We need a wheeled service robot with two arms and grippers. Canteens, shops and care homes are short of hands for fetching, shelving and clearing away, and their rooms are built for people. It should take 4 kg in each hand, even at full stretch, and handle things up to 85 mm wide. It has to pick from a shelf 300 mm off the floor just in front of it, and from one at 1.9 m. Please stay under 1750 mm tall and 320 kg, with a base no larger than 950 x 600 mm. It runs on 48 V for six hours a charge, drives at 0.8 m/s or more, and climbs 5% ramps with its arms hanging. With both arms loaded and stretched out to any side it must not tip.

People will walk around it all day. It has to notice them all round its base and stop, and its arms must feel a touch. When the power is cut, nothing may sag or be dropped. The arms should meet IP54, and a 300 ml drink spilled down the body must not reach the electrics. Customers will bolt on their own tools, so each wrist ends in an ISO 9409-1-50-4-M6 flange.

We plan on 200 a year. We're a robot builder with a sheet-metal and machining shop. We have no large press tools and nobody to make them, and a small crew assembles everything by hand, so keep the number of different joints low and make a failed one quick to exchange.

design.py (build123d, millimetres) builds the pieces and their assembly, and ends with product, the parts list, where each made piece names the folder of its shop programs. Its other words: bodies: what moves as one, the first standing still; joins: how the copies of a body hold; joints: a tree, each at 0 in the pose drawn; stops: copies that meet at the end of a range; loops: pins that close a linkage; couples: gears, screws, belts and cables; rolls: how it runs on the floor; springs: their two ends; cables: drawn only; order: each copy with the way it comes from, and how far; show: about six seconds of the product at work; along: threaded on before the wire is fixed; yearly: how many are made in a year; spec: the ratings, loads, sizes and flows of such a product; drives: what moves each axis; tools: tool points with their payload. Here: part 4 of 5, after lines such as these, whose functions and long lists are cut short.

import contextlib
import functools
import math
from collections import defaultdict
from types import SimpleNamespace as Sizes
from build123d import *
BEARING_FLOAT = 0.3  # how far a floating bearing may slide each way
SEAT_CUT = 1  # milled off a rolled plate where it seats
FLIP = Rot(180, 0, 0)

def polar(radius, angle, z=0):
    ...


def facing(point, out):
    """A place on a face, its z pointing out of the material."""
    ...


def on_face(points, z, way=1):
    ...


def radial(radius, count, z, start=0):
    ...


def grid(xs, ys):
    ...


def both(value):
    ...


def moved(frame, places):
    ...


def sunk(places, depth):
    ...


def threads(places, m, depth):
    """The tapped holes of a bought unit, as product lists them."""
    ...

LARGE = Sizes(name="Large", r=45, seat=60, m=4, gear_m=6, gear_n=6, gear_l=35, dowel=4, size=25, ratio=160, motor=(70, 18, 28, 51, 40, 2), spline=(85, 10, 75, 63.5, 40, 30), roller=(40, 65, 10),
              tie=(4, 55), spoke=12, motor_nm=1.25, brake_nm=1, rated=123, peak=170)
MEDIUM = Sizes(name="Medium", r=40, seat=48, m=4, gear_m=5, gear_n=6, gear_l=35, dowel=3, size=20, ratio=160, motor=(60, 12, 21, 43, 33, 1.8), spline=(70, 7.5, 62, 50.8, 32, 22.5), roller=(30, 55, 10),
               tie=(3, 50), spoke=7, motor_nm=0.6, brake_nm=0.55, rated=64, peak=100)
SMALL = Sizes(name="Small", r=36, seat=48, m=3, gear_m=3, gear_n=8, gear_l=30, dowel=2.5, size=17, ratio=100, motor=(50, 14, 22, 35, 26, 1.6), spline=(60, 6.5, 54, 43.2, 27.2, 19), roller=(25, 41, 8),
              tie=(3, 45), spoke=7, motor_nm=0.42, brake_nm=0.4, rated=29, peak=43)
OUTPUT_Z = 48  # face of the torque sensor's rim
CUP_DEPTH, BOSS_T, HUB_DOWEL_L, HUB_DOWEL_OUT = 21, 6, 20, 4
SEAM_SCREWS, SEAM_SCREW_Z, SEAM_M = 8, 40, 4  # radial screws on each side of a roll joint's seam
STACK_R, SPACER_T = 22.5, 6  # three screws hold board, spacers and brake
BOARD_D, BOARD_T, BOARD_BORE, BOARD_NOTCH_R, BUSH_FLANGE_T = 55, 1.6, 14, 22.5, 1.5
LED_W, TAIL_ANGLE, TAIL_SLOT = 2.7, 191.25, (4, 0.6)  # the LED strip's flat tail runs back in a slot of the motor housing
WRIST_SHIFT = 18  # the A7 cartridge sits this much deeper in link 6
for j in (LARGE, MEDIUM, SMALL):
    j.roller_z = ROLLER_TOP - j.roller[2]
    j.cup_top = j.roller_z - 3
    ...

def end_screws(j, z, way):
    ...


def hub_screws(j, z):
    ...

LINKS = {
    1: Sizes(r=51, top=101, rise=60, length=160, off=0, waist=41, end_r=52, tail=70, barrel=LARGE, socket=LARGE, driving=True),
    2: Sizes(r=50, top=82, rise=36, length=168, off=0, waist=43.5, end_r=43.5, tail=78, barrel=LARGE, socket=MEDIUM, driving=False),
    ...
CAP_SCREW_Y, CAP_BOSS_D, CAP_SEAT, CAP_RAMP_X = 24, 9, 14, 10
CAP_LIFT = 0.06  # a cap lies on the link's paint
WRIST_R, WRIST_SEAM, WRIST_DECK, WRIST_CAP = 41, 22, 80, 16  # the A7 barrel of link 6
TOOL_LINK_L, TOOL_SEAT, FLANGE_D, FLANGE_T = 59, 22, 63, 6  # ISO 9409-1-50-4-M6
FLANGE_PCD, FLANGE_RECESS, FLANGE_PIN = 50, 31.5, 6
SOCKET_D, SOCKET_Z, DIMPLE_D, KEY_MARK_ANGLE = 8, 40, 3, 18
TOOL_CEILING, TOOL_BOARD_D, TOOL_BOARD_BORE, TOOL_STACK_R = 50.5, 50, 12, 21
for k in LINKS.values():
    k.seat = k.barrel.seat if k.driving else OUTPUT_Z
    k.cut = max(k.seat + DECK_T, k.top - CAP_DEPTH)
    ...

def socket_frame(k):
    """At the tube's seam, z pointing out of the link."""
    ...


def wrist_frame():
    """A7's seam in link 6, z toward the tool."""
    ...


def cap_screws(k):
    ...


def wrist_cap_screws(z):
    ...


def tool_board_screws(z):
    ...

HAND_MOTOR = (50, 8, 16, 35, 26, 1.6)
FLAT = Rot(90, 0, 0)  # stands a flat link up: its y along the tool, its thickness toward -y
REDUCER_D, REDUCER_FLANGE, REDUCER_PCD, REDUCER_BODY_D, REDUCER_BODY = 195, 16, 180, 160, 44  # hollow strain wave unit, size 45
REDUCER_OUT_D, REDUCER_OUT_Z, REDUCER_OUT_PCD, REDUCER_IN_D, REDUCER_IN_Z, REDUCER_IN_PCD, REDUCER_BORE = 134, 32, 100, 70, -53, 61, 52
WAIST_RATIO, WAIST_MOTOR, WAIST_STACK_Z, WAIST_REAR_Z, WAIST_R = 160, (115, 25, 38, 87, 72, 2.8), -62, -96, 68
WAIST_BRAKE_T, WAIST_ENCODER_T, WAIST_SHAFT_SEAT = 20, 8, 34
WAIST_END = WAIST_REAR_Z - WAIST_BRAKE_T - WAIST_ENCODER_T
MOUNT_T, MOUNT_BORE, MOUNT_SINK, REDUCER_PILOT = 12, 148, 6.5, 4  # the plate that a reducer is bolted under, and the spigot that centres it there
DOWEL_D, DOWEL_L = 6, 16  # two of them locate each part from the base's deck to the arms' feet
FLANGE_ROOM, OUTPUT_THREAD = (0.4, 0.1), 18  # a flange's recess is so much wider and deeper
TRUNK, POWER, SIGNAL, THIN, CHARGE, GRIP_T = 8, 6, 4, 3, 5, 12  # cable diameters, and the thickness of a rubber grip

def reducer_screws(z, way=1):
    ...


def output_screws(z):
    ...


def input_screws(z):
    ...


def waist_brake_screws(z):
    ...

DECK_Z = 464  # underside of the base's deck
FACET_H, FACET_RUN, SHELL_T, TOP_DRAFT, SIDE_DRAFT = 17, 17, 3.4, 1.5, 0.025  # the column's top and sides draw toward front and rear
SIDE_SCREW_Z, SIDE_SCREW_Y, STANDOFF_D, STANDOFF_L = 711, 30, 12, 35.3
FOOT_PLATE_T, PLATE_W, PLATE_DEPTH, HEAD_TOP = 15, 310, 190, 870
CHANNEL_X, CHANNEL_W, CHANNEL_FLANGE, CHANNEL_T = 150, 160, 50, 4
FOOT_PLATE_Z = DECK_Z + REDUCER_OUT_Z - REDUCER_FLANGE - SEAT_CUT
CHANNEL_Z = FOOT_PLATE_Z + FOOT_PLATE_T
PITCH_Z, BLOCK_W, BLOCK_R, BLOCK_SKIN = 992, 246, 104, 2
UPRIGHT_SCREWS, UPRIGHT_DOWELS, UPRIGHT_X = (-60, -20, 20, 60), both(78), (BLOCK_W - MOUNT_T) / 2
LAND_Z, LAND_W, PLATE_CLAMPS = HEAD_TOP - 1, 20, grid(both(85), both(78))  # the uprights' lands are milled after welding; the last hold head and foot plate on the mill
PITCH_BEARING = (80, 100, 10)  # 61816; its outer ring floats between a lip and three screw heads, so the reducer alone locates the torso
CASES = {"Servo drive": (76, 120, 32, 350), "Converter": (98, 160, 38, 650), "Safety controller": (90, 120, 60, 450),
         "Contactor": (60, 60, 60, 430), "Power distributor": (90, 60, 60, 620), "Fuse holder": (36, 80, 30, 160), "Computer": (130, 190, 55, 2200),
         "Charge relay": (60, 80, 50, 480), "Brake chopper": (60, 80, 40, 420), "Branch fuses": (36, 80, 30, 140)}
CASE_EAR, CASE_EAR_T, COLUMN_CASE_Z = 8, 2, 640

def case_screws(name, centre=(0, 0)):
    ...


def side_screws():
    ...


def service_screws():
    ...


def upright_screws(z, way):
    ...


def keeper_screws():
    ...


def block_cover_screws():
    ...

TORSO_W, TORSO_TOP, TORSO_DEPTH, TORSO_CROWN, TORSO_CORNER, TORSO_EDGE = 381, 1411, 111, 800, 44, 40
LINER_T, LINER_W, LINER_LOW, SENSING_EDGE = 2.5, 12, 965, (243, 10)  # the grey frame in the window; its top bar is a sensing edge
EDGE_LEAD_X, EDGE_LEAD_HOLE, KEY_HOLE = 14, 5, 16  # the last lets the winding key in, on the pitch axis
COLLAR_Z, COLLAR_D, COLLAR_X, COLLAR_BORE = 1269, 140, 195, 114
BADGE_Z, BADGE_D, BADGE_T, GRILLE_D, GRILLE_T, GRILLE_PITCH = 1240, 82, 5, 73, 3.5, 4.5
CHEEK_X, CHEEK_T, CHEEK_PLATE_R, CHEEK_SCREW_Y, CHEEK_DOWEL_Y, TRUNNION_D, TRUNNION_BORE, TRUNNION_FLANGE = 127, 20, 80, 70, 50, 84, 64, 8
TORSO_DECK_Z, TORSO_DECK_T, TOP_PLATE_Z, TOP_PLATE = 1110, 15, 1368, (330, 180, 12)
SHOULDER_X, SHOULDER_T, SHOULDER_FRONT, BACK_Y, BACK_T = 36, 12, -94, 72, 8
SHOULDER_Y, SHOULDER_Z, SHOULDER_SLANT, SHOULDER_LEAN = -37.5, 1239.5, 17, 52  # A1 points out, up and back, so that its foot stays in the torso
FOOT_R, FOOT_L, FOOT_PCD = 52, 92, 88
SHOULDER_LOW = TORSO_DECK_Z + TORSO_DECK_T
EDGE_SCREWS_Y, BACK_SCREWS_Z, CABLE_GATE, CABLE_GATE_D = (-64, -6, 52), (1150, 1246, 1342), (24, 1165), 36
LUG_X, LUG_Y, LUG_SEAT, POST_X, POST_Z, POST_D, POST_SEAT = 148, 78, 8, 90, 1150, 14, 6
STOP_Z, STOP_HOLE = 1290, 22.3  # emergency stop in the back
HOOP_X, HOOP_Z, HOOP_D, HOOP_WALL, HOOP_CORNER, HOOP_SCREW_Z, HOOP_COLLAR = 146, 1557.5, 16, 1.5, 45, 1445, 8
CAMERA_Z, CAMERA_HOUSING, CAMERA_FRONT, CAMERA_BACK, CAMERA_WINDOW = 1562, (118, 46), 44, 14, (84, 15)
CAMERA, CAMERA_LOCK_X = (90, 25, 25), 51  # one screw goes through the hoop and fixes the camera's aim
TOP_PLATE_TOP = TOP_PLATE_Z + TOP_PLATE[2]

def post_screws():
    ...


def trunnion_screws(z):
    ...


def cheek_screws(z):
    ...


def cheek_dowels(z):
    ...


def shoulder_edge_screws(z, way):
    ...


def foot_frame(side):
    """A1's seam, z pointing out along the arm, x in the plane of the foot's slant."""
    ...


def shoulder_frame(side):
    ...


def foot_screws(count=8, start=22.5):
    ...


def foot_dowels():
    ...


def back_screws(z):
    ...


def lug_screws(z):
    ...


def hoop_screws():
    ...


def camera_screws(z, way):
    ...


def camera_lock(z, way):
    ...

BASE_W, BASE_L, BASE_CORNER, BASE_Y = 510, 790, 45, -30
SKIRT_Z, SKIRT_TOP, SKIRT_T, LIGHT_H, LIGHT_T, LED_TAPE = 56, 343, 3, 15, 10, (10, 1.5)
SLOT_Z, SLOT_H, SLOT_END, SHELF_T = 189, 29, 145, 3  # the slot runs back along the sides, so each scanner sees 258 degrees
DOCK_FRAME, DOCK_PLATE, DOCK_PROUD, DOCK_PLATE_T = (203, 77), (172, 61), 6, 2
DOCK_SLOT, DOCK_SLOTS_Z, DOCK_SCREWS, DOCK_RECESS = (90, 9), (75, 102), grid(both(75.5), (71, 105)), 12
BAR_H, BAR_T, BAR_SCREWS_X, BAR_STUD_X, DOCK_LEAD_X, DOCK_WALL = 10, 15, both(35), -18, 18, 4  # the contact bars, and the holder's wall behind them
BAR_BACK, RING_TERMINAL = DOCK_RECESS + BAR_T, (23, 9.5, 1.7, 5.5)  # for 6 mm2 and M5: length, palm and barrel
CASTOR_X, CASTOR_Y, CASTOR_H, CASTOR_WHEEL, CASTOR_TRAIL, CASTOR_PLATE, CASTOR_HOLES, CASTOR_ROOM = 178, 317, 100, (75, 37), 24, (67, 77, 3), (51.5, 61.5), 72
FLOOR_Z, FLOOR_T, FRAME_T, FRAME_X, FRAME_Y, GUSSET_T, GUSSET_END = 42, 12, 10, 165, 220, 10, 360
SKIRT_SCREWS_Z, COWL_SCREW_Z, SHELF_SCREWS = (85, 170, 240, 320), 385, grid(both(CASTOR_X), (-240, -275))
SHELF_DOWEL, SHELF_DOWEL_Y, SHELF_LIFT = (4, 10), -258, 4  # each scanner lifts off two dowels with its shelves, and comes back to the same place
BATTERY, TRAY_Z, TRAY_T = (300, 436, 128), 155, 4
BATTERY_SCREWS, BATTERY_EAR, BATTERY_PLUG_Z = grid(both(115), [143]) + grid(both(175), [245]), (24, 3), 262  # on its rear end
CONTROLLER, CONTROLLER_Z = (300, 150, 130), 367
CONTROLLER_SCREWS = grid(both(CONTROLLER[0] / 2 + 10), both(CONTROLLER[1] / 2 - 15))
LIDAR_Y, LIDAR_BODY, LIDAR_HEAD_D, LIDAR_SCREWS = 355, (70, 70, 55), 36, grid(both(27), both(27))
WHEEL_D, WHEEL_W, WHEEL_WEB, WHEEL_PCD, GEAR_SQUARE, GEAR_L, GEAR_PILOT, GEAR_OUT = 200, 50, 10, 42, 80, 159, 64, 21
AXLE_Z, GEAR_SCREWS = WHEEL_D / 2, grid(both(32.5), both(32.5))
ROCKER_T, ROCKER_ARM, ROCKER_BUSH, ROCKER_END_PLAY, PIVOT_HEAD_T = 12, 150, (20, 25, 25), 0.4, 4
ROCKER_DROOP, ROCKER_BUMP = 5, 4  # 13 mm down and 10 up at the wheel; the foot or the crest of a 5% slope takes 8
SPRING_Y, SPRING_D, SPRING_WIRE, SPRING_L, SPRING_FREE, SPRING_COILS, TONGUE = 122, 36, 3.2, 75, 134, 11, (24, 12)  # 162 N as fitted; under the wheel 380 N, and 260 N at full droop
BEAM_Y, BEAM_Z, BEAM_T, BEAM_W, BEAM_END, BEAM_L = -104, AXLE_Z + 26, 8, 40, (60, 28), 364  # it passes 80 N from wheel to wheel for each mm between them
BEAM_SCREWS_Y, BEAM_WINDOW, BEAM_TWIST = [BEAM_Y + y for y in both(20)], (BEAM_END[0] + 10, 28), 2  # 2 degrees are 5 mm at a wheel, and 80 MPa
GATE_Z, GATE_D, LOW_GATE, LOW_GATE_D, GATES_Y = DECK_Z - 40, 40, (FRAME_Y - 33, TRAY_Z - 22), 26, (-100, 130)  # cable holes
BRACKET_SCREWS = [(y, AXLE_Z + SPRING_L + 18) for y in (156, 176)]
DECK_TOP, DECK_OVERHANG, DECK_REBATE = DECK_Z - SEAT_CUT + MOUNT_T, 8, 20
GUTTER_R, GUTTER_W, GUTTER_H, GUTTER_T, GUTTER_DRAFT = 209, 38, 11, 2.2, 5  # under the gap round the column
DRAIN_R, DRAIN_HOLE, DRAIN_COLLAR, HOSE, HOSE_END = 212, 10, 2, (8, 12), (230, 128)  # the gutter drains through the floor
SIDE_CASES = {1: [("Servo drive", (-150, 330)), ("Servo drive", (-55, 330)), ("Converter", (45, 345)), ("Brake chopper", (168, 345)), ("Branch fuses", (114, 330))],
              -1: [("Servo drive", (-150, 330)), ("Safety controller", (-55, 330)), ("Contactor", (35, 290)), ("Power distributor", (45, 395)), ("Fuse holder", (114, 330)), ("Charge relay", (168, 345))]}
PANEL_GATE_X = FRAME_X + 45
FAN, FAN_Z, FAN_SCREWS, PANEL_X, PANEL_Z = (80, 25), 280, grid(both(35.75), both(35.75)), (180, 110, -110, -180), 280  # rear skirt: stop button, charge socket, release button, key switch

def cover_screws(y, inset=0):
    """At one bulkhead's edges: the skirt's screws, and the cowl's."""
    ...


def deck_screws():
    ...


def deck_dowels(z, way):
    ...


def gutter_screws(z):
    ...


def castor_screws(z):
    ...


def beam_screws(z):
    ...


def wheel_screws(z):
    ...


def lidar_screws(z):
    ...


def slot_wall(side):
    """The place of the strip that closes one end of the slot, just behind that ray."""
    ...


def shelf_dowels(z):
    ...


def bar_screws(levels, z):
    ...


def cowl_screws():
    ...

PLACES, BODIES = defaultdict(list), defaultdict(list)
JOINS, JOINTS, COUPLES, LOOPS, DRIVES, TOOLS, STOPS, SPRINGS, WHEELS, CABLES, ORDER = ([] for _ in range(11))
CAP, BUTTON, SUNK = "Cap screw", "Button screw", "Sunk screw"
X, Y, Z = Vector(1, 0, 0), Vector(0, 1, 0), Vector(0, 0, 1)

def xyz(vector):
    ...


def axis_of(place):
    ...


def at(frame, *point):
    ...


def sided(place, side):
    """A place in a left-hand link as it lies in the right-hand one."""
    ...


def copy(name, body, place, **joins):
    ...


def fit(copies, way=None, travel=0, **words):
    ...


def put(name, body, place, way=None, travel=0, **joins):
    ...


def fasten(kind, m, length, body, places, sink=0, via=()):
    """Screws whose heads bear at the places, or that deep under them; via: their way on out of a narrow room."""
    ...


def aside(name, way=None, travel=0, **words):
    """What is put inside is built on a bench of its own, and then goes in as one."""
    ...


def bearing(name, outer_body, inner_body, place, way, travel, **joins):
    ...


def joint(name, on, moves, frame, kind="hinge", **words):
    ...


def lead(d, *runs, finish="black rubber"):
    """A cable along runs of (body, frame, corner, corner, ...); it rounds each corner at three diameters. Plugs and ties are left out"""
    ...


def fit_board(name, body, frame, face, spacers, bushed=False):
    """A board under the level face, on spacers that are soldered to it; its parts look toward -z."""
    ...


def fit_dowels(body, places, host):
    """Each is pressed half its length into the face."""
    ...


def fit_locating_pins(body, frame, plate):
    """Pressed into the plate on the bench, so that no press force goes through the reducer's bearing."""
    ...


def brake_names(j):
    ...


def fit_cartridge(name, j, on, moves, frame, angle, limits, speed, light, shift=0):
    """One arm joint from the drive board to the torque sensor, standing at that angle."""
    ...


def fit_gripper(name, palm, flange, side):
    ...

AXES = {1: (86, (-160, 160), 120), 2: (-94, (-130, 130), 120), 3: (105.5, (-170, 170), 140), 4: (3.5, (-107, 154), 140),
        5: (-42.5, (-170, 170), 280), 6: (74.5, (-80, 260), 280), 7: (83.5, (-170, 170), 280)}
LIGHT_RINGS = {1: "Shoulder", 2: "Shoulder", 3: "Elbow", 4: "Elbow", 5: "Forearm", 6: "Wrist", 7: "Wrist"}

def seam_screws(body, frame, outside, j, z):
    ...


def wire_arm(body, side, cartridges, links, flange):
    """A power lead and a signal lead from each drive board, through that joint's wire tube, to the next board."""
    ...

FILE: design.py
def fit_arm(side):
    """From the foot outward: a cartridge goes into each link, and the next link over its output."""
    name = "Left" if side > 0 else "Right"
    body = lambda number: f"{name} link {number}" if number else "torso"
    twin = lambda piece, number: f"{name} {piece.lower()} {number}" if LINKS[number].off else f"{piece} {number}"
    frame, j, outside, cartridges, links = shoulder_frame(side), LARGE, FOOT_R, [], {}
    for number, (angle, limits, speed) in AXES.items():
        up, shift, before, k = axis_of(frame), WRIST_SHIFT * (number == 7), LINKS.get(number - 1), LINKS.get(number)
        with aside(f"{name} A{number}", up, 110):
            fit_cartridge(f"{name} A{number}", j, body(number - 1), body(number), frame, side * angle, sorted(side * limit for limit in limits), speed, LIGHT_RINGS[number], shift)
        out = frame * Rot(0, 0, side * angle)
        cartridges.append((frame, out, j))
        if number == 7:
            deck = frame * Pos(0, 0, shift - WRIST_DECK)
            fasten(CAP, j.m, 25, body(6), moved(deck, end_screws(j, 0, -1)))
            put("Wrist cap", body(6), deck * Pos(0, 0, -CAP_LIFT), -up, 30)
            fasten(CAP, 3, 12, body(6), moved(deck, wrist_cap_screws(-WRIST_CAP - CAP_LIFT)), WRIST_CAP - 6)
            break
        if number % 2:
            seam_screws(body(number - 1), frame, outside, j, -SEAM_SCREW_Z)
            link = out * FLIP * Rot(0, 0, 180) * sided(socket_frame(k), side).inverse()
            put(twin("Link", number), body(number), link, up, 70)
            seam_screws(body(number), out, k.end_r, j, SEAM_SCREW_Z)
            frame, j = link * FLIP, k.barrel
        else:
            barrels = [(number - 1, link), (number, out * Rot(0, 0, 180))]
            link = barrels[1][1]
            put(twin("Link", number), body(number), link, up, 70)
            for n, place in barrels:
                fasten(CAP, j.m, 20, body(n), moved(place, end_screws(j, LINKS[n].cut, 1)), LINKS[n].sunk)
                put(twin("Cap", n), body(n), place * Pos(0, 0, CAP_LIFT), axis_of(place), 40)
                fasten(CAP, 3, 20, body(n), moved(place, on_face([(x, side * y) for x, y in cap_screws(LINKS[n])], LINKS[n].cut + CAP_LIFT + CAP_SEAT)))
                links[n] = place
            frame = link * sided(socket_frame(k) if k.socket else wrist_frame() * Pos(0, 0, -WRIST_SHIFT), side)
            j, outside = k.socket or SMALL, k.end_r
    link, face = out * Pos(0, 0, WRIST_SHIFT), TOOL_LINK_L + FLANGE_T
    with aside(f"{name} tool link", up, 50):
        cup = put("Link 7", body(7), link)
        fit_board("Tool board", body(7), link, TOOL_CEILING, tool_board_screws)
        fasten(CAP, 2.5, 12, body(7), moved(link, tool_board_screws(TOOL_CEILING - SPACER_T - BOARD_T)))
        put("Tool socket", body(7), link * radial(WRIST_R, 1, SOCKET_Z)[0], Plane(link).x_dir, 15, glue=cup)
        put("Flange dowel", body(7), link * Pos(FLANGE_PCD / 2, 0, face - 7), up, 15, press=cup)
    fasten(CAP, SMALL.m, 30, body(7), moved(link, end_screws(SMALL, OUTPUT_Z - WRIST_SHIFT + TOOL_SEAT, 1)))
    fit_gripper(name, body(7), link * Pos(0, 0, face), side)
    wire_arm(body, side, cartridges, links, link * Pos(0, 0, face))


BASE = Pos(0, BASE_Y, 0)
TURN = Rot(0, 0, 180)
YAW = Pos(0, 0, DECK_Z - REDUCER_FLANGE)
PITCH_FRAME = Pos(BLOCK_W / 2 - MOUNT_T - REDUCER_FLANGE, 0, PITCH_Z) * Location(Plane.YZ)


def standing(side, x, t):
    """For a plate drawn in the side view, with its inner face that far from the middle."""
    return Location(Plane.YZ.offset(x if side > 0 else -x - t))


def outward(side, x, y, z):
    return Location(Plane((side * x, y, z), (0, side, 0), (side, 0, 0)))


def fit_inserts(m, length, body, places, host):
    for place in places:
        put(f"Insert M{m}x{length}", body, place, axis_of(place), length + 5, press=host)


def fit_case(name, body, place, screw, *path):
    fit([copy(name, body, place)], path=[xyz(move) for move in path])
    fasten(CAP, 4, screw, body, moved(place, on_face(case_screws(name), CASE_EAR_T)), via=path if len(path) > 1 else ())


def fit_stop_button(body, place, panel):
    put("Stop button", body, place, axis_of(place), 20)
    put("Stop contacts", body, place * Pos(0, 0, -panel), -axis_of(place), 20)


def fit_waist_actuator(name, on, moves, frame, limits, speed, plate, plate_place, wound=False):
    up, rotor = axis_of(frame), f"{name} rotor"
    level = lambda z: frame * Pos(0, 0, z)
    gears = [copy("Waist reducer input", rotor, frame), copy("Waist reducer output", moves, frame), copy("Waist reducer case", on, frame)]
    fit(gears)
    with aside(rotor, -up, 20):
        shaft = put("Waist rotor shaft", rotor, frame)
        magnets = put("Waist rotor", rotor, level(WAIST_STACK_Z), -up, 80, glue=shaft)
        if wound:
            put("Winding hub", rotor, level(REDUCER_IN_Z - FLANGE_ROOM[1]), up, 30, press=shaft)
    fasten(CAP, 4, 40, rotor, moved(frame, input_screws(WAIST_END)), REDUCER_IN_Z - WAIST_END - WAIST_SHAFT_SEAT)
    with aside(f"{name} stator", -up, 140):
        housing = put("Waist motor housing", on, frame)
        stator = put("Waist stator", on, level(WAIST_STACK_Z), -up, 60, glue=housing)
    fit([copy("Waist brake body", on, level(WAIST_REAR_Z)), copy("Waist brake disc", rotor, level(WAIST_REAR_Z), glue=shaft)], -up, 40)
    fit([copy("Waist encoder head", on, level(WAIST_END + WAIST_ENCODER_T)), copy("Waist encoder ring", rotor, level(WAIST_END + 1), glue=shaft)], -up, 20)
    fasten(CAP, 4, 35, on, moved(frame, waist_brake_screws(WAIST_END)))
    mount = put(plate, on, plate_place, up, 30)
    fasten(CAP, 6, 35, on, moved(frame, reducer_screws(REDUCER_FLANGE + MOUNT_T)), MOUNT_SINK)
    joint(name, on, moves, level(REDUCER_FLANGE), range=list(limits))
    joint(rotor, on, rotor, frame)
    COUPLES.append({"follows": rotor, "drive": name, "ratio": -WAIST_RATIO, "between": gears[:2], "unit": True})
    DRIVES.append({"joint": name, "by": [stator, magnets], "rated": 402, "peak": 882, "speed": speed, "brake": True})
    return mount


def fit_chassis():
    floors = [copy("Floor plate", "base", end * Pos(0, 0, FLOOR_Z)) for end in (BASE, BASE * TURN)]
    fit(floors)
    sides = [put("Side frame", "base", BASE * standing(side, FRAME_X - FRAME_T, FRAME_T), Z, 20, weld=floors) for side in both(1)]
    tray = put("Battery tray", "base", BASE * Pos(0, 0, TRAY_Z), Y, 450, weld=sides)
    bulkheads, gussets = [], []
    for end, floor in zip((BASE, BASE * TURN), floors):
        out = -Plane(end).y_dir
        put("Rim half", "base", end, out, 420, weld=floor)
        bulkhead = copy("Bulkhead", "base", end * Pos(0, FRAME_T - FRAME_Y, 0) * FLAT, weld=[floor, tray, *sides])
        fit([bulkhead], path=[xyz(out * (FRAME_T + 2)), xyz(Z * 430)])
        for x, dowel in zip(both(CASTOR_X), shelf_dowels(SLOT_Z - SHELF_DOWEL[1])):
            gusset = put("Castor gusset", "base", end * Location(Plane.YZ.offset(x - GUSSET_T / 2)), out, 100, weld=bulkhead)
            put("Castor pad", "base", end * Pos(x, -CASTOR_Y, CASTOR_H), out, 120, weld=gusset)
            gussets.append((end * dowel, gusset))
        bulkheads.append((end, bulkhead))
    fit([copy("Shelf dowel", "base", dowel, press=gusset) for dowel, gusset in gussets], Z, SHELF_DOWEL[1] + 5)
    for (end, bulkhead), dowel in zip(bulkheads, deck_dowels(DECK_Z, 1)):
        fit_dowels("base", [dowel], bulkhead)
        fit([copy("Frame bush", "base", end * Pos(x, FRAME_T - FRAME_Y, PANEL_Z) * FLAT, glue=bulkhead) for x in both(PANEL_GATE_X)], -Plane(end).y_dir, 20)
    for side, frame in zip(both(1), sides):
        gates = [("Frame bush", y, GATE_Z) for y in GATES_Y] + [("Low frame bush", y, LOW_GATE[1]) for y in both(LOW_GATE[0])]
        fit([copy(name, "base", BASE * outward(side, FRAME_X - FRAME_T, y, z), glue=frame) for name, y, z in gates], X * side, 20)


def fit_castors():
    for number, (x, y) in enumerate(grid(both(CASTOR_X), both(CASTOR_Y)), 1):
        frame, swivel, wheel = BASE * Pos(x, y, 0), f"castor {number} swivel", f"castor {number} wheel"
        axle = frame * Pos(0, CASTOR_TRAIL, CASTOR_WHEEL[0] / 2) * Rot(0, 90, 0)
        unit = [copy("Castor plate", "base", frame), copy("Castor fork", swivel, frame), copy("Castor wheel", wheel, axle)]
        fit(unit, -Z, 110)
        fasten(BUTTON, 8, 12, "base", moved(frame, castor_screws(CASTOR_H - CASTOR_PLATE[2])))
        joint(swivel, "base", swivel, frame * Pos(0, 0, CASTOR_H - 13))
        joint(wheel, swivel, wheel, axle)
        WHEELS.append([wheel, unit[2]])


def fit_rocker(side, name):
    """One rocker with its motor and its spring; returns the motor's two parts."""
    rocker, wheel, out = f"{name} rocker", f"{name} wheel", X * side
    face = lambda x, y, z: BASE * outward(side, x, y, z)
    axle, pivot = face(FRAME_X + 1, 0, AXLE_Z), face(FRAME_X, -ROCKER_ARM, AXLE_Z)
    with aside(rocker, out, 260):
        arm = put("Rocker", rocker, BASE * standing(side, FRAME_X + 1, ROCKER_T))
        put("Rocker bush", rocker, pivot, -out, 20, press=arm)
        motor = [copy("Wheel motor case", rocker, axle), copy("Wheel motor output", wheel, axle)]
        fit(motor, -out, 40)
        fasten(CAP, 6, 20, rocker, moved(axle, on_face(GEAR_SCREWS, ROCKER_T)))
    put("Rocker pivot", "base", pivot, out, 30)
    fasten(CAP, 10, 40, "base", [pivot * Pos(0, 0, ROCKER_BUSH[2] + ROCKER_END_PLAY + PIVOT_HEAD_T)])
    seat = BASE * Pos(side * (FRAME_X + 0.5 + ROCKER_T / 2), SPRING_Y, AXLE_Z)
    spring = copy("Wheel spring", "base", seat)
    fit([spring], path=[xyz(Z * (TONGUE[1] + 1)), xyz(out * 60)])
    bracket = put("Spring bracket", "base", BASE * standing(side, FRAME_X, ROCKER_T), Z, 80)
    fasten(CAP, 8, 20, "base", [face(FRAME_X + ROCKER_T, y, z) for y, z in BRACKET_SCREWS])
    STOPS.extend({"joint": "left rocker", "at": end, "between": [arm, stop]} for end, stop in ((-ROCKER_DROOP, "Floor plate-2"), (ROCKER_BUMP, bracket)))
    SPRINGS.append({"copy": spring, "from": [rocker, xyz(seat.position)], "to": ["base", xyz(at(seat, 0, 0, SPRING_L))]})
    return motor

def fit_drive_wheels():
    """The left rocker's hinge is the swing of both; the right one's is the twist of the beam between them."""
    sides = {1: "left", -1: "right"}
    motors = [fit_rocker(*side) for side in sides.items()]
    beam = put("Twist beam", "left rocker", BASE * Pos(0, 0, BEAM_Z), X, BEAM_L + 80)
    pivot = lambda side: BASE * Pos(side * FRAME_X, -ROCKER_ARM, AXLE_Z) * Rot(0, 90, 0)
    joint("left rocker", "base", "left rocker", pivot(1), range=[-ROCKER_DROOP, ROCKER_BUMP])
    joint("right rocker", "left rocker", "right rocker", pivot(-1), range=[-BEAM_TWIST, BEAM_TWIST], flexes=beam)
    for (side, name), motor in zip(sides.items(), motors):
        rocker, wheel, hub = f"{name} rocker", f"{name} wheel", BASE * outward(side, FRAME_X + 1 + GEAR_OUT, 0, AXLE_Z)
        fasten(CAP, 6, 20, rocker, [place for place in moved(BASE, beam_screws(BEAM_Z + BEAM_T)) if place.position.X * side > 0])
        tyre = copy("Drive wheel", wheel, hub)
        fit([tyre], path=[xyz(X * side * 5), xyz(-Z * 220)])
        fasten(CAP, 6, 20, wheel, moved(hub, wheel_screws(WHEEL_WEB)))
        joint(wheel, rocker, wheel, Pos(hub.position) * Rot(0, 90, 0))
        DRIVES.append({"joint": wheel, "by": motor, "rated": 30, "peak": 90, "speed": 575, "brake": True})
        WHEELS.append([wheel, tyre])


def fit_gutter():
    on_deck = Pos(0, 0, DECK_TOP)
    with aside("gutter", Z, 40):
        gutter = put("Gutter", "base", on_deck)
        nipple = put("Drain nipple", "base", on_deck * Pos(DRAIN_R, 0, 0), -Z, 20, glue=gutter)
    fasten(BUTTON, 4, 8, "base", moved(on_deck, gutter_screws(GUTTER_T)))
    fit([copy("Drain hose", "base", BASE, press=nipple)], in_place="threaded")


def fit_base_electrics():
    drawer = BASE * TURN * Pos(0, -FRAME_Y, 0) * FLAT
    put("Battery", "base", drawer, Y, 460)
    fasten(CAP, 6, 12, "base", moved(drawer, on_face(BATTERY_SCREWS, BATTERY_EAR[1])))
    for side, cases in SIDE_CASES.items():
        for name, (y, z) in cases:
            fit_case(name, "base", BASE * outward(side, FRAME_X, y, z), 8, X * side * 90)
    for name, end in (("front", BASE), ("rear", BASE * TURN)):
        out, shelf = -Plane(end).y_dir, end * Pos(0, 0, SLOT_Z - SHELF_T)
        with aside(f"{name} scanner", path=[xyz(Z * SHELF_LIFT), xyz(out * 260)]):
            floor = put("Scanner shelf", "base", shelf)
            put("Lidar", "base", shelf * Pos(0, -LIDAR_Y, 0), -Z, 40)
            fasten(SUNK, 4, 10, "base", moved(shelf, lidar_screws(SHELF_T)))
            fit([copy("Slot wall", "base", end * slot_wall(side), glue=floor) for side in both(1)], Z, 20)
            spacers = [copy("Shelf spacer", "base", end * place, glue=floor) for place in on_face(SHELF_SCREWS, SLOT_Z)]
            fit(spacers, Z, 20)
            put("Scanner shelf", "base", end * Pos(0, 0, SLOT_Z + SLOT_H), Z, 20, glue=spacers)
        fasten(CAP, 4, 45, "base", moved(end, on_face(SHELF_SCREWS, SLOT_Z + SLOT_H + SHELF_T)))
        mount = end * Pos(0, -FRAME_Y, CONTROLLER_Z) * FLAT
        put("Arm controller", "base", mount, out, 60)
        fasten(CAP, 5, 10, "base", moved(mount, on_face(CONTROLLER_SCREWS, 3)))


def fit_dock(skirt, face, out):
    back = face * Pos(0, 0, -SKIRT_T)
    with aside("charging contacts", -out, 30):
        holder = put("Contact holder", "base", back)
        fit_inserts(4, 6, "base", moved(back, on_face(DOCK_SCREWS, 0)), holder)
        fit([copy("Contact bar", "base", back * Pos(0, z, -BAR_BACK)) for z in DOCK_SLOTS_Z], out, BAR_BACK + 5)
        fasten(BUTTON, 4, 12, "base", moved(back, bar_screws(DOCK_SLOTS_Z, -BAR_BACK - DOCK_WALL)))
        studs = [back * Pos(BAR_STUD_X, z, -BAR_BACK) * FLIP for z in DOCK_SLOTS_Z]
        fit([copy("Ring terminal", "base", stud) for stud in studs], -out, 15)
        fasten(CAP, 5, 10, "base", sunk(studs, -RING_TERMINAL[2]))
    put("Dock frame", "base", face, out, 15, glue=skirt)
    put("Dock plate", "base", face, out, 15)
    fasten(BUTTON, 4, 12, "base", moved(face, on_face(DOCK_SCREWS, DOCK_PLATE_T)))


def fit_rear_panel(face, out):
    back = face * Pos(0, 0, -SKIRT_T)
    put("Fan", "base", back * Pos(0, FAN_Z, 0), -out, 30)
    fasten(BUTTON, 4, 12, "base", moved(face * Pos(0, FAN_Z, 0), on_face(FAN_SCREWS, 0)))
    fit_stop_button("base", face * Pos(PANEL_X[0], PANEL_Z, 0), SKIRT_T)
    for unit, x in zip(("Charge socket", "Release button", "Power switch"), PANEL_X[1:]):
        put(unit, "base", face * Pos(x, PANEL_Z, 0), out, 45)
        put("Panel nut", "base", back * Pos(x, PANEL_Z, -5), -out, 40)


def fit_base_covers():
    for name, end in (("Front", BASE), ("Rear", BASE * TURN)):
        out, face = -Plane(end).y_dir, end * Pos(0, -BASE_L / 2, 0) * FLAT
        if name == "Front":
            with aside("dock skirt", out, 410):
                fit_dock(put("Front lower skirt", "base", end), face, out)
        else:
            put("Rear lower skirt", "base", end, out, 410)
        with aside(f"{name} upper skirt", out, 410):
            skirt = put(f"{name} upper skirt", "base", end)
            guide = put("Light strip", "base", end * Pos(0, 0, SKIRT_TOP), Z, 20, glue=skirt)
            put("LED tape", "base", end * Pos(0, 0, SKIRT_TOP + (LIGHT_H - LED_TAPE[0]) / 2), Z, 20, glue=guide)
            if name == "Rear":
                fit_rear_panel(face, out)
        fasten(SUNK, 4, 10, "base", moved(end, cover_screws(FRAME_T / 2 - FRAME_Y)[0]))
    put("Cowl", "base", Pos(), Z, 530)
    fasten(SUNK, 4, 10, "base", cowl_screws(), 0.2)


def fit_column():
    with aside("column frame", Z, 180):
        foot = put("Column foot plate", "column", Pos(0, 0, FOOT_PLATE_Z))
        webs = [Pos(side * CHANNEL_X, 0, CHANNEL_Z) * Rot(0, 0, 90 * side) for side in both(1)]
        channels = [put("Column channel", "column", web, Z, 20, weld=foot) for web in webs]
        put("Column head plate", "column", Pos(0, 0, HEAD_TOP - MOUNT_T), Z, 20, weld=channels)
        for side, channel in zip(both(1), channels):
            fit([copy("Shell standoff", "column", outward(side, CHANNEL_X, y, SIDE_SCREW_Z), weld=channel) for y in both(SIDE_SCREW_Y)], X * side, 20)
        fit_locating_pins("column", YAW, foot)
        tube = put("Yaw tube", "column", YAW, -Z, 30, press=foot)
        put("Yaw cable grip", "column", Pos(0, 0, CHANNEL_Z - GRIP_T), Z, 20, glue=tube)
    fasten(CAP, 8, 30, "column", output_screws(CHANNEL_Z))


def fit_centre_block():
    about_axis = Pos(0, 0, PITCH_Z)
    dowels = lambda side: on_face(grid([side * UPRIGHT_X], UPRIGHT_DOWELS), LAND_Z, -1)
    with aside("pitch actuator", Z, 30):
        fit_dowels("column", dowels(1), fit_waist_actuator("pitch", "column", "torso", PITCH_FRAME, (0, 90), 30, "Drive upright", about_axis * outward(1, BLOCK_W / 2 - MOUNT_T, 0, 0), wound=True))
    with aside("idler upright", Z, 30):
        idler = about_axis * outward(-1, BLOCK_W / 2 - MOUNT_T, 0, 0)
        fit_dowels("column", dowels(-1), put("Idler upright", "column", idler))
        bearing("Pitch bearing", "column", "torso", idler * Pos(0, 0, MOUNT_T - BEARING_FLOAT - PITCH_BEARING[2]), -X, 20)
        fasten(BUTTON, 5, 10, "column", moved(idler, keeper_screws()))
    for side in both(1):
        fasten(CAP, 6, 25, "column", [place for place in upright_screws(HEAD_TOP - MOUNT_T, -1) if place.position.X * side > 0], via=(X * -side * 60, -Y * 200))
    cover = about_axis * Location(Plane.YZ)
    skin = put("Block cover", "column", cover, Z, 240)
    fasten(SUNK, 3, 8, "column", moved(cover, block_cover_screws()))
    fit([copy("Gap strip", "column", Pos(0, 0, HEAD_TOP), glue=skin)], in_place="wound")
    for side, name in zip(both(1), ("Computer", "Servo drive")):
        fit_case(name, "column", outward(-side, CHANNEL_T - CHANNEL_X, 0, COLUMN_CASE_Z), 6, X * -side * 60, -Y * 200)
    for name, half in (("Front", Pos()), ("Rear", TURN)):
        with aside(f"{name} column shell", path=[xyz(Z * 12), xyz(-Plane(half).y_dir * 260)]):
            shell = put(f"{name} column shell", "column", half)
            if name == "Front":
                with aside("service frame", Y, 40):
                    fit_inserts(3, 4, "column", sunk(service_screws(), SHELL_T + 0.3), put("Service frame", "column", half, glue=shell))
        fasten(SUNK, 4, 12, "column", moved(half, side_screws()), 0.1)
    put("Service cover", "column", Pos(), -Y, 20)
    fasten(SUNK, 3, 8, "column", service_screws(), 0.1)


def fit_torso():
    cheeks = {side: outward(side, CHEEK_X, 0, PITCH_Z) for side in both(1)}
    with aside("drive cheek", X, 30):
        drive_cheek = put("Drive cheek", "torso", cheeks[1])
        fit_locating_pins("torso", PITCH_FRAME, drive_cheek)
        fit_dowels("torso", cheek_dowels(TORSO_DECK_Z), drive_cheek)
    fasten(CAP, 8, 25, "torso", moved(cheeks[1], output_screws(CHEEK_T)), 9)
    with aside("idler cheek", -X, 30):
        idler_cheek = put("Idler cheek", "torso", cheeks[-1])
        trunnion = put("Trunnion", "torso", cheeks[-1] * Pos(0, 0, CHEEK_T), -X, 45, press="Pitch bearing inner ring-1")
        put("Pitch cable grip", "torso", cheeks[-1], -X, 40, glue=trunnion)
        fasten(CAP, 6, 20, "torso", moved(cheeks[-1], trunnion_screws(CHEEK_T + TRUNNION_FLANGE)))
    with aside("shoulders", Z, 30):
        deck = put("Torso deck", "torso", Pos(0, 0, TORSO_DECK_Z))
        for side, name in ((1, "Left"), (-1, "Right")):
            with aside(f"{name} arm", Z, 20):
                plate = standing(side, SHOULDER_X - SHOULDER_T, SHOULDER_T)
                put("Shoulder bush", "torso", plate * Pos(*CABLE_GATE), X * side, 20, glue=put("Shoulder plate", "torso", plate))
                with aside(f"{name} foot", X * side, 20):
                    fit_dowels("torso", moved(foot_frame(side), foot_dowels()), put("Arm foot", "torso", foot_frame(side)))
                fasten(CAP, 6, 25, "torso", sunk(moved(foot_frame(side), foot_screws()), -SHOULDER_T))
                fit_arm(side)
        fasten(CAP, 6, 20, "torso", shoulder_edge_screws(TORSO_DECK_Z, -1), MOUNT_SINK)
    fasten(CAP, 8, 30, "torso", cheek_screws(SHOULDER_LOW))
    with aside("window liner", -Y, 60):
        window = Location(Plane((0, -CHEEK_PLATE_R, TORSO_DECK_Z), X, Y))
        put("Sensing edge", "torso", window, -Y, 20, glue=put("Window liner", "torso", window, glue=[deck, drive_cheek, idler_cheek]))
    with aside("top plate", Z, 20):
        plate = put("Top plate", "torso", Pos(0, 0, TOP_PLATE_Z))
        fit([copy("Hoop post", "torso", Pos(x, 0, TOP_PLATE_TOP), press=plate) for x in both(HOOP_X)], Z, 20)
    fasten(CAP, 6, 25, "torso", shoulder_edge_screws(TOP_PLATE_TOP, 1))
    back = TURN * Pos(0, -BACK_Y, 0) * FLAT
    put("Back plate", "torso", back, Y, 20)
    fasten(CAP, 6, 20, "torso", moved(back, back_screws(BACK_T)))


def fit_torso_covers():
    for name, half in (("Front", Pos()), ("Rear", TURN)):
        out = -Plane(half).y_dir
        with aside(f"{name} torso shell", out, 200):
            shell = put(f"{name} torso shell", "torso", half)
            fit([copy("Left shell lug", "torso", half, glue=shell), copy("Right shell lug", "torso", half * TURN, glue=shell)], -out, 120)
            for turn in (0, 180):
                place = half * Pos(0, 0, POST_Z) * Rot(0, turn, 0) * Pos(0, 0, -POST_Z)
                post = put(f"{name} shell post", "torso", place, -out, 120, glue=shell)
                if name == "Front":
                    fit_inserts(5, 8, "torso", [place * facing((POST_X, BACK_Y, POST_Z), Y)], post)
            if name == "Front":
                seat = Pos(0, BADGE_T - TORSO_DEPTH - 1, BADGE_Z) * FLAT
                put("Loudspeaker", "torso", seat, -out, 40, glue=put("Badge", "torso", seat, out, 20, glue=shell))
                fit([copy("Left cheek pad", "torso", half, glue=shell), copy("Right cheek pad", "torso", TURN, glue=shell)], (out - Z).normalized(), 30)
            else:
                fit_stop_button("torso", half * Pos(0, -TORSO_DEPTH, STOP_Z) * FLAT, SHELL_T + 0.15)
    fasten(CAP, 4, 16, "torso", lug_screws(TORSO_TOP), TORSO_TOP - TOP_PLATE_TOP - LUG_SEAT)
    fasten(CAP, 5, 40, "torso", moved(TURN, post_screws()), POST_SEAT)
    put("Key plug", "torso", outward(1, TORSO_W / 2, 0, PITCH_Z), X, 15)
    put("Hoop", "torso", Pos(), Z, 80)
    fasten(BUTTON, 3, 5, "torso", hoop_screws())
    front, rear = (half * Pos(0, 0, CAMERA_Z) * FLAT for half in (Pos(), TURN))
    with aside("camera", -Y, 20):
        housing = put("Camera housing", "torso", front)
        fit_inserts(3, 4, "torso", moved(front, camera_screws(0.2, -1) + camera_lock(HOOP_D / 2, -1)), housing)
        put("Depth camera", "torso", front * Pos(0, 0, CAMERA_FRONT - 2 - CAMERA[2]), Y, 50, glue=housing)
    put("Camera back", "torso", rear, Y, 20)
    fasten(CAP, 3, 12, "torso", moved(rear, camera_screws(7, 1)))
    fasten(CAP, 3, 25, "torso", moved(rear, camera_lock(CAMERA_BACK, 1)), 3)


fit_chassis()
fit_castors()
fit_drive_wheels()
with aside("yaw actuator", Z, 160):
    fit_waist_actuator("yaw", "base", "column", YAW, (-90, 90), 45, "Base deck", Pos(0, 0, DECK_Z - SEAT_CUT))
fasten(CAP, 5, 20, "base", moved(Pos(0, 0, DECK_Z - SEAT_CUT), deck_screws()), 5.5)
fit_base_electrics()
fit_gutter()
fit_column()
fit_base_covers()
fit_centre_block()
fit_torso()
fit_torso_covers()


# ---------------------------------------------------------------- harness of base, column and torso

WORLD, BUS = Pos(), {"finish": "green rubber"}
BATTERY_TOP = TRAY_Z + TRAY_T + BATTERY[2]


def terminal(side, index, end, along=0, out=32):
    """A point on a side unit's upper (1) or lower (-1) terminal strip, and one that far clear of it."""
    name, (y, z) = SIDE_CASES[side][index]
    _, height, depth, _ = CASES[name]
    return [(side * (FRAME_X + depth - 4), y + along, z + end * (height / 2 + clear)) for clear in (0, out)]


def in_base(d, *points, **words):
    lead(d, ("base", BASE, *points), **words)


def up_the_column(x, y):
    """Under the yaw actuator and up through its tube."""
    return [("base", WORLD, (x, y, BATTERY_TOP + 10)), ("column", WORLD, (x, y, CHANNEL_Z - GRIP_T), (x, y, CHANNEL_Z + 40))]


def through_the_waist(y, z):
    """A slack loop in the centre block, the trunnion, the cheek's outside, and in between the shoulder plates."""
    gate, outside = (CABLE_GATE[0] + y / 2, CABLE_GATE[1] + z / 2), -CHEEK_X - CHEEK_T - 26
    return [("column", WORLD, (-60 + z, y, HEAD_TOP - 60), (-60 + z, y, PITCH_Z + z)), ("torso", WORLD, (-CHEEK_X, y, PITCH_Z + z), (outside, y, PITCH_Z + z), (outside, y, gate[1]), (-90, *gate))], gate


def wire_base():
    drive, safety, first, second, fuse, relay = range(6)
    yaw, converter, chopper, branches = range(1, 5)
    red = {"finish": "red rubber"}
    plug_x, plug_y, panel = 50 - BATTERY[0] / 2, FRAME_Y + 16, BASE_L / 2 - 35

    def from_the_rear(x, z):
        """Through the bush in the rear bulkhead, that far off its middle."""
        return [(x - PANEL_GATE_X, y, PANEL_Z + z) for y in (FRAME_Y + 35, FRAME_Y - 35)]

    in_base(TRUNK, (plug_x - 10, plug_y, BATTERY_PLUG_Z), (plug_x - 10, plug_y + 32, BATTERY_PLUG_Z), (7 - PANEL_GATE_X, plug_y + 32, PANEL_Z - 8), from_the_rear(7, -8)[1], *terminal(-1, fuse, -1, 8, 45)[::-1], **red)
    in_base(TRUNK, *terminal(-1, fuse, -1, -6, 58), *terminal(-1, first, -1, 10, 28)[::-1], **red)
    in_base(TRUNK, terminal(-1, first, 1)[0], terminal(-1, second, -1, -10)[0], **red)
    in_base(TRUNK, (plug_x + 2, plug_y, BATTERY_PLUG_Z), (plug_x + 2, plug_y + 44, BATTERY_PLUG_Z), (-7 - PANEL_GATE_X, plug_y + 44, PANEL_Z - 8), from_the_rear(-7, -8)[1], *terminal(-1, second, -1, 35, 95)[::-1])
    in_base(3, *terminal(-1, second, -1, 26, 20), (-180, 80, 345), (-180, 96, 345))
    in_base(CHARGE, *terminal(-1, relay, 1, -16, 22), *terminal(-1, fuse, 1, 9, 37)[::-1], **red)
    in_base(CHARGE, *terminal(-1, relay, 1, -4, 30), (-236, 130, 415), (-236, 100, 343), *terminal(-1, second, -1, 14, 22)[::-1])
    in_base(POWER, *terminal(-1, second, 1, 38, 24), (-200, 130, GATE_Z - 1), (180, 130, GATE_Z - 1), *terminal(1, chopper, 1, -10, GATE_Z - 386)[::-1])
    in_base(3, *terminal(-1, safety, 1, 35, 20), (-205, 0, 410))
    in_base(POWER, *terminal(-1, second, 1, -20), *terminal(-1, drive, 1, 15, 60)[::-1])
    in_base(POWER, *terminal(-1, second, 1, -10), (-215, -104, GATE_Z + 6), (193, -104, GATE_Z + 6), terminal(1, drive, 1, 32)[0])
    in_base(POWER, *terminal(-1, second, 1, 30, 30), (-218, 141, GATE_Z), (228, 141, GATE_Z), (228, 5, GATE_Z), *terminal(1, yaw, 1, 20, GATE_Z - 390)[::-1])
    for end, y in ((-1, -94), (1, 136)):
        in_base(POWER, *terminal(-1, second, 1, 10 + 10 * end), (-215, y, GATE_Z + 8), (-110, y, GATE_Z + 8), (-60, end * 175, CONTROLLER_Z), (-60, end * FRAME_Y, CONTROLLER_Z))
    for end, y, z in ((-1, -100, GATE_Z + 14), (1, 130, GATE_Z + 14)):
        in_base(SIGNAL, *terminal(-1, safety, 1, 10 * end + 10, 48), (-205, y, z), (-100, y, z), (-40, end * 175, CONTROLLER_Z), (-40, end * FRAME_Y, CONTROLLER_Z), **BUS)
    for end, y, up, over in ((-1, -90, 8, [(-191, -15, GATE_Z + 8), (-191, -55, GATE_Z - 2), (-191, -90, GATE_Z - 2)]), (1, 121, -2, [])):
        in_base(SIGNAL, *terminal(-1, fuse, 1, 2 * end - 3, GATE_Z + up - 370), *over, (-120, y, GATE_Z - 2), (-75, end * 175, CONTROLLER_Z), (-75, end * FRAME_Y, CONTROLLER_Z))
    in_base(SIGNAL, *terminal(1, yaw, -1, 0, 48), *terminal(1, drive, -1, 0, 48)[::-1], **BUS)
    in_base(SIGNAL, *terminal(1, drive, 1, 0, 40), (193, -113, GATE_Z + 6), (-193, -113, GATE_Z + 6), *terminal(-1, drive, 1, -5, 40)[::-1], **BUS)
    in_base(SIGNAL, *terminal(-1, drive, -1, 20, 25), *terminal(-1, safety, -1, -36, 25)[::-1], **BUS)
    in_base(POWER, *terminal(-1, fuse, 1, -14, 42), (-191, 136, GATE_Z - 10), (215, 136, GATE_Z - 10), (215, 136, 235), *terminal(1, converter, -1, 30, 30)[::-1])
    in_base(POWER, *terminal(1, converter, 1, 15, 26), *terminal(1, branches, 1, -12, 81)[::-1])
    in_base(SIGNAL, *terminal(1, branches, -1, -12, 50), (200, -5, 240), (215, -98, 300), (215, -98, GATE_Z - 9), *terminal(-1, safety, 1, -38, 25)[::-1])
    in_base(SIGNAL, *terminal(-1, safety, -1, 35, 30), *terminal(-1, first, -1, -18, 20)[::-1])
    in_base(SIGNAL, *terminal(-1, safety, -1, 20, 45), (-238, 150, 240), *from_the_rear(-7, 7)[::-1], (-PANEL_X[0], 320, PANEL_Z), (-PANEL_X[0], BASE_L / 2 - SKIRT_T - 44, PANEL_Z))
    in_base(SIGNAL, *terminal(-1, safety, -1, 27, 38), (-244, 150, 246), *from_the_rear(-12, 1)[::-1], (-170, 305, 268), (-PANEL_X[2], 305, 268), (-PANEL_X[2], 335, PANEL_Z), (-PANEL_X[2], panel, PANEL_Z))
    in_base(SIGNAL, (-PANEL_X[3], panel, PANEL_Z), (-PANEL_X[3], 290, PANEL_Z), (plug_x + 14, 290, BATTERY_PLUG_Z), (plug_x + 14, plug_y, BATTERY_PLUG_Z))
    for pin, x, z, along, finish in ((-4, 1, 3, 10, "red rubber"), (4, 8, 6, 20, "black rubber")):
        under_relay = terminal(-1, relay, -1, along)[0]
        in_base(CHARGE, (pin - PANEL_X[1], panel, PANEL_Z), (pin - PANEL_X[1], 315 - pin, PANEL_Z), (x - PANEL_GATE_X, 290 - pin, PANEL_Z + z), (x - PANEL_GATE_X, under_relay[1], PANEL_Z + z), under_relay, finish=finish)
    y, z = LOW_GATE
    for side in both(1):
        for d, along, across, x in ((POWER, -10, 4, 70), (SIGNAL, -20, -4, 40)):
            lead(d, ("base", BASE, *terminal(side, drive, -1, along, 100), (side * 197, across - y, z + 4), (side * 110, across - y, z + 4)),
                 ("left rocker" if side > 0 else "right rocker", BASE, (side * x, -110, AXLE_Z), (side * x, -GEAR_SQUARE / 2, AXLE_Z)), finish="orange rubber")
        in_base(SIGNAL, *terminal(-1, safety, -1, 8 * side - 15, 40), (-202, side * 163, 230), (-202, side * 163, 172), (-202, side * (y + 3), z - 5), (-40, side * (y + 3), z - 5), (-20, side * 240, 112),
                (-20, side * LIDAR_Y, 112), (-20, side * LIDAR_Y, SLOT_Z - SHELF_T - LIDAR_BODY[2]))
        in_base(2, *terminal(1, branches, -1, 3 * side - 2, 36 + 3 * side), (215, 90, 254 - 3 * side), (232, side * 14, 254 - 3 * side), (232, side * 14, SKIRT_TOP + 7), (BASE_W / 2 - LIGHT_T - LED_TAPE[1], side * 14, SKIRT_TOP + 7))
    for bar, across, finish in zip(DOCK_SLOTS_Z, both(3), ("black rubber", "red rubber")):
        lug = SKIRT_T + BAR_BACK + RING_TERMINAL[3] / 2 - BASE_L / 2
        in_base(CHARGE, (BAR_STUD_X + RING_TERMINAL[0] - RING_TERMINAL[1] / 2, lug, bar), (DOCK_LEAD_X, lug, bar), (DOCK_LEAD_X, -FRAME_Y, bar), (0, -ROCKER_ARM, bar), (0, 100, bar), (-70, y + across, z + 3), (-211, y + across, z + 3), *terminal(-1, relay, -1, 2 * across - 14, 130)[::-1], finish=finish)
    for z, finish in ((0, "red rubber"), (3, "black rubber")):
        in_base(2, *terminal(1, branches, -1, 11 - z, 30 + z), (200, 160, 260 - z), (210, 195, PANEL_Z + z), (210, 250, PANEL_Z + z), (70, 378, 260 + z), (FAN[0] / 2, 378, 260 + z), finish=finish)
    for d, z, up in ((POWER, WAIST_STACK_Z + 4, 30), (SIGNAL, WAIST_END + WAIST_ENCODER_T, 38)):
        lead(d, ("base", BASE, *terminal(1, yaw, 1, -30, up), (120, -92, GATE_Z - 34 + up)), ("base", YAW, (115, 0, z), (WAIST_R, 0, z)), finish="orange rubber")

def wire_column_and_torso():
    computer, drive = (CHANNEL_X - CHANNEL_T - CASES[name][2] + 4 for name in ("Computer", "Servo drive"))
    low, high = (COLUMN_CASE_Z + end * CASES["Computer"][1] / 2 for end in both(1))
    drive_low, drive_high = (COLUMN_CASE_Z + end * CASES["Servo drive"][1] / 2 for end in both(1))
    under = BATTERY_TOP + 10
    for side in both(1):
        runs, gate = through_the_waist(-10 * side, -8)
        lead(TRUNK, ("base", BASE, (0, -side * FRAME_Y, CONTROLLER_Z), (0, -side * 178, CONTROLLER_Z), (0, -side * 135 + 5, under)), *up_the_column(0, -10 * side), *runs,
             ("torso", WORLD, (-side * 6, *gate), (-side * 6, SHOULDER_Y, SHOULDER_Z - 14)), ("torso", foot_frame(side), (0, -12 * side, LARGE.board_z - BOARD_T - 4)))
    lead(POWER, ("base", BASE, *terminal(-1, 3, 1, 8, 36), (-215, 124, GATE_Z - 8), (-135, 124, GATE_Z - 8), (-110, 70, under)), *up_the_column(-11, 0),
         ("column", WORLD, (drive, 0, CHANNEL_Z + 40), (drive, 0, drive_low)))
    lead(POWER, ("base", BASE, *terminal(1, 4, 1, 8, GATE_Z - 377), (135, 122, GATE_Z - 7), (110, 70, under)), *up_the_column(11, 0),
         ("column", WORLD, (-40, 40, CHANNEL_Z + 22), (-computer, 40, CHANNEL_Z + 22), (-computer, 40, low)))
    for d, z, y in ((POWER, WAIST_STACK_Z + 4, 15), (SIGNAL, WAIST_END + WAIST_ENCODER_T, -15)):
        x = PITCH_FRAME.position.X + z
        lead(d, ("column", WORLD, (drive, y, drive_high), (drive, y, drive_high + 40), (x, 40, HEAD_TOP - 40), (x, 40, HEAD_TOP + 15), (x, 92, PITCH_Z - 45), (x, 92, PITCH_Z), (x, WAIST_R, PITCH_Z)), finish="orange rubber")
    lead(SIGNAL, ("column", WORLD, (-computer, -28, high), (-computer, -28, high + 30), (drive, -28, high + 30), (drive, -28, drive_high)), **BUS)
    lead(SIGNAL, ("base", BASE, *terminal(1, 1, 1, -10, 44), (185, -108, GATE_Z + 10), (130, -108, GATE_Z + 10), (100, -40, under)), *up_the_column(9, 9),
         ("column", WORLD, (-40, 55, CHANNEL_Z + 28), (-computer, 55, CHANNEL_Z + 28), (-computer, 55, low)), **BUS)
    runs, gate = through_the_waist(12, 10)
    lead(SIGNAL, ("base", BASE, *terminal(-1, 1, 1, -22, 23), (-205, -108, GATE_Z - 11), (-135, -108, GATE_Z - 11), (-100, -20, under)), *up_the_column(-9, 9), *runs,
         ("torso", WORLD, (0, *gate), (0, 30, STOP_Z - 40), (0, 30, STOP_Z), (0, TORSO_DEPTH - SHELL_T - 44, STOP_Z)), finish="yellow rubber")
    edge_y, over_deck = LINER_W / 2 - CHEEK_PLATE_R, SHOULDER_LOW + 14
    lead(THIN, ("torso", WORLD, (EDGE_LEAD_X, edge_y, TORSO_DECK_Z - LINER_T), (EDGE_LEAD_X, edge_y, over_deck), (EDGE_LEAD_X, 48, over_deck), (6, 48, STOP_Z - 10), (6, TORSO_DEPTH - SHELL_T - 44, STOP_Z - 10)), finish="yellow rubber")
    runs, gate = through_the_waist(-12, 10)
    lead(SIGNAL, ("column", WORLD, (-computer, -12, high), (-computer, -12, high + 30)), *runs, ("torso", WORLD, (0, *gate), (0, -60, 1180), (0, -60, BADGE_Z), (0, BADGE_T + 20 - TORSO_DEPTH, BADGE_Z)))
    runs, gate = through_the_waist(0, 16)
    runs[1] = runs[1][:-1]
    lead(THIN, ("column", WORLD, (-computer, 0, high), (-computer, 0, high + 30)), *runs, ("torso", WORLD, (-HOOP_X, 60, COLLAR_Z - 65), (-HOOP_X, 60, COLLAR_Z + 60), (-HOOP_X, 0, TOP_PLATE_Z - 22), (-HOOP_X, 0, HOOP_Z - HOOP_CORNER),
         *((HOOP_CORNER - HOOP_X + p.X, 0, HOOP_Z - HOOP_CORNER + p.Y) for p in (polar(HOOP_CORNER, a) for a in (157.5, 135, 112.5, 90))), (0, 0, HOOP_Z), (0, CAMERA[2] + 2 - CAMERA_FRONT, HOOP_Z)))


wire_base()
wire_column_and_torso()


# ---------------------------------------------------------------- bill of materials

ALUMINIUM, CAST, STEEL, SHEET = "aluminium 6061-T6", "aluminium A356", "mild steel S235", "aluminium 5052-H32"
SILVER, PALE, BLACK = "#b4bac1 paint", "#dedede paint", "black paint"
PIECES = {}


def made(material, finish, *names):
    PIECES.update({name: {"folder": name.lower().replace(" ", "_"), "material": material, "finish": finish} for name in names})


def bought(sold_as, material, finish, grams):
    """grams: of each piece of the unit, by its name."""
    PIECES.update({name: {"bought": sold_as, "material": material, "finish": finish, "grams": mass} for name, mass in grams.items()})


def frameless_motor(size, motor, torque, grams):
    bought(f"frameless torque motor {motor[0]} x {motor[1]}, bore {motor[4]}, 48 V, {torque} N m", "steel", "copper", {f"{size} stator": grams[0], f"{size} rotor": grams[1]})


for name in PLACES:  # every screw goes in with medium thread locker, which is not listed as a join
    for kind, standard in ((CAP, "ISO4762"), (BUTTON, "ISO7380"), (SUNK, "ISO10642")):
        if name.startswith(kind):
            PIECES[name] = {"bought": f"{standard} {name.split()[-1]}"}

for j, gear_grams, motor_grams, roller_grams in ((LARGE, (210, 84, 126), (274, 113), 150), (MEDIUM, (130, 56, 84), (165, 64), 120), (SMALL, (75, 30, 45), (113, 49), 50)):
    made(ALUMINIUM, "aluminium", *(f"{j.name} {piece}" for piece in ("motor housing", "end shield", "gear housing", "bearing retainer")))
    made("stainless steel 304", "steel", f"{j.name} wire tube")
    made("aluminium 7075-T6", "aluminium", f"{j.name} torque sensor", f"{j.name} output hub")
    made("steel C45", "steel", f"{j.name} rotor shaft")
    frameless_motor(j.name, j.motor, j.motor_nm, motor_grams)
    bought(f"strain wave reducer, cup set {j.size}, cam bored and boss tapped and slotted to order, {j.ratio} to 1", "steel", "steel", dict(zip((f"{j.name} {piece}" for piece in ("circular spline", "flexspline", "wave generator")), gear_grams)))
    PIECES[f"{j.name} flexspline"]["threads"] = threads(hub_screws(j, j.cup_top), j.gear_m, BOSS_T)
    bought("crossed roller bearing {} x {} x {}".format(*j.roller), "steel", "steel", {f"{j.name} roller bearing outer ring": 0.7 * roller_grams, f"{j.name} roller bearing inner ring": 0.3 * roller_grams})
    bought("strain gauge foil, full bridge of four shear gauges, 1000 ohm, with screened lead", "polyimide", "#c8862a plastic", {f"{j.name} gauge foil": 1})
    bought(f"spring-applied hollow brake 54 x 11, 24 V 6 W, {j.brake_nm} N m", "steel", "blackened steel", dict(zip(brake_names(j), (105, 22))))
    bought(f"LED strip {LED_W} mm, white, 3 V 0.2 W, with flat tail", "polyimide", "white plastic", {f"{j.name} LED strip": 1})
    PIECES[f"{j.name} LED strip"]["flexible"] = True
    bought(f"low-friction lip seal for bore {2 * j.r}, dry film coated", "rubber NBR", "black rubber", {f"{j.name} seam seal": 1})  # the caps' and screws' IP54 gaskets are left out
    PIECES[f"{j.name} hub dowel"] = {"bought": f"ISO2338 {j.dowel}x{HUB_DOWEL_L}"}
made(CAST, SILVER, "Link 1", "Link 2", "Link 5", *(f"{hand} link {n}" for hand in ("Left", "Right") for n in (3, 4, 6)))
made("PC-ABS", "#dedede plastic", "Cap 1", "Cap 2", "Cap 5", "Wrist cap", *(f"{hand} cap {n}" for hand in ("Left", "Right") for n in (3, 4, 6)))
made(ALUMINIUM, SILVER, "Link 7")
made("acrylic", "#d8f4ff plastic", *(f"{place} light ring" for place in set(LIGHT_RINGS.values())))
made("FR4", "green plastic", "Drive board", "Tool board")
made("phenolic laminate", "#6b4423 plastic", "Tube bush")
PIECES.update({f"Rotor bearing {race} ring": {"bought": "BEARING 6803"} for race in ("outer", "inner")})
bought("wave spring washer for bearing 6000, 25.6 x 21.4 x 0.3, 2.3 high when free, 40 N", "spring steel", "steel", {"Wave washer": 0.4})
PIECES["Wave washer"]["flexible"] = True
bought("snap ring for shafts SW 17, 1.2 thick, for groove 16.3 x 1.3", "spring steel", "blackened steel", {"Snap ring": 0.9})
PIECES["Snap ring"]["flexible"] = True
bought("rotary shaft seal 12 x 16 x 3, single lip without spring", "rubber NBR", "black rubber", {"Cam seal": 0.3})
bought("reflective optical code disc 16 x 36, absolute, on an aluminium hub", "aluminium", "chrome", {"Motor encoder ring": 6})
bought("rubber cable bush 13 x 16 x 14", "rubber NBR", "black rubber", {"Hand lead bush": 1.1})
bought("rubber cable grommet, oval, 15 x 4 x 7", "rubber NBR", "black rubber", {"Lead bush": 0.3})
bought("magnetic encoder ring 12 x 21, two poles, magnetised across", "steel", "black plastic", {"Output encoder ring": 3})
bought("solder-on round spacer M2.5 x 6, plain, outside 5, tinned", "brass", "steel", {"Board spacer": 0.7})
bought("M8 circular panel socket, 4 poles, 30 V 3 A", "brass", "chrome", {"Tool socket": 5})
PIECES.update({"Flange dowel": {"bought": "ISO2338 6x12"}, "Frame dowel": {"bought": f"ISO2338 {DOWEL_D}x{DOWEL_L}"}, "Link pin": {"bought": "ISO2338 5x16"}, "Palm pin": {"bought": "ISO2338 5x28"}})

made(ALUMINIUM, BLACK, "Hand coupling", "Hand housing", "Hand end plate", "Palm plate", "Outer link", "Inner link", "Finger")
made("steel C45", "blackened steel", "Crank", "Hand rotor hub")
made("aluminium 7075-T6", BLACK, "Crosshead")
made("rubber NBR", "dark grey plastic", "Finger pad")
frameless_motor("Hand", HAND_MOTOR, 0.3, (85, 33))
bought("lead screw Tr 6 x 1 with flanged bronze nut, ends machined", "steel", "steel", {"Lead screw": 15, "Lead nut": 10})
PIECES["Lead nut"].update(material="bronze", finish="bronze")
bought("angular contact ball bearing 726 AC, 6 x 19 x 6, of a matched pair", "steel", "steel", {"Spindle bearing outer ring": 5.5, "Spindle bearing inner ring": 2.5})
bought("ground steel spacer ring 6 x 9 x 2", "steel", "steel", {"Spindle spacer": 0.5})

made(STEEL, "dark grey paint", "Floor plate", "Side frame", "Battery tray", "Castor gusset", "Castor pad", "Base deck", "Rocker", "Twist beam", "Spring bracket")
made(STEEL, "dark grey paint", "Column foot plate", "Column channel", "Column head plate", "Shell standoff")
made(STEEL, BLACK, "Bulkhead")
made(STEEL, SILVER, "Rim half")
made("steel C45", "steel", "Rocker pivot", "Waist rotor shaft", "Winding hub", "Trunnion")
made("spring steel", "steel", "Wheel spring")
made(ALUMINIUM, "aluminium", "Waist motor housing", "Yaw tube", "Drive cheek", "Idler cheek", "Torso deck", "Shoulder plate", "Arm foot", "Back plate", "Top plate", "Hoop post")
made(ALUMINIUM, SILVER, "Drive upright", "Idler upright", "Hoop")
made(ALUMINIUM, PALE, "Badge")
made(SHEET, SILVER, *(f"{half} {band} skirt" for half in ("Front", "Rear") for band in ("lower", "upper")), "Block cover", "Window liner", "Dock plate")
made(SHEET, BLACK, "Scanner shelf")
made("ABS", SILVER, "Cowl", *(f"{half} {part} shell" for half in ("Front", "Rear") for part in ("column", "torso")))
made("PA12", SILVER, "Service cover", "Dock frame", "Camera back")
made("PA12", "dark grey paint", "Left cheek pad", "Right cheek pad")
made("PA12", BLACK, "Camera housing", "Socket saddle")
made("ABS", "black plastic", "Slot wall", "Gutter")
made("PA12", "black plastic", "Contact holder", "Service frame", "Left shell lug", "Right shell lug", "Front shell post", "Rear shell post")
made("acrylic", "#e0ffe4 plastic", "Light strip")
made("copper", "copper", "Contact bar")
frameless_motor("Waist", WAIST_MOTOR, 3.9, (921, 367))
bought("strain wave reducer, hollow unit 45 with crossed roller bearing and seals, 160 to 1, 402 N m", "steel", "steel", {"Waist reducer case": 6800, "Waist reducer output": 2000, "Waist reducer input": 860})
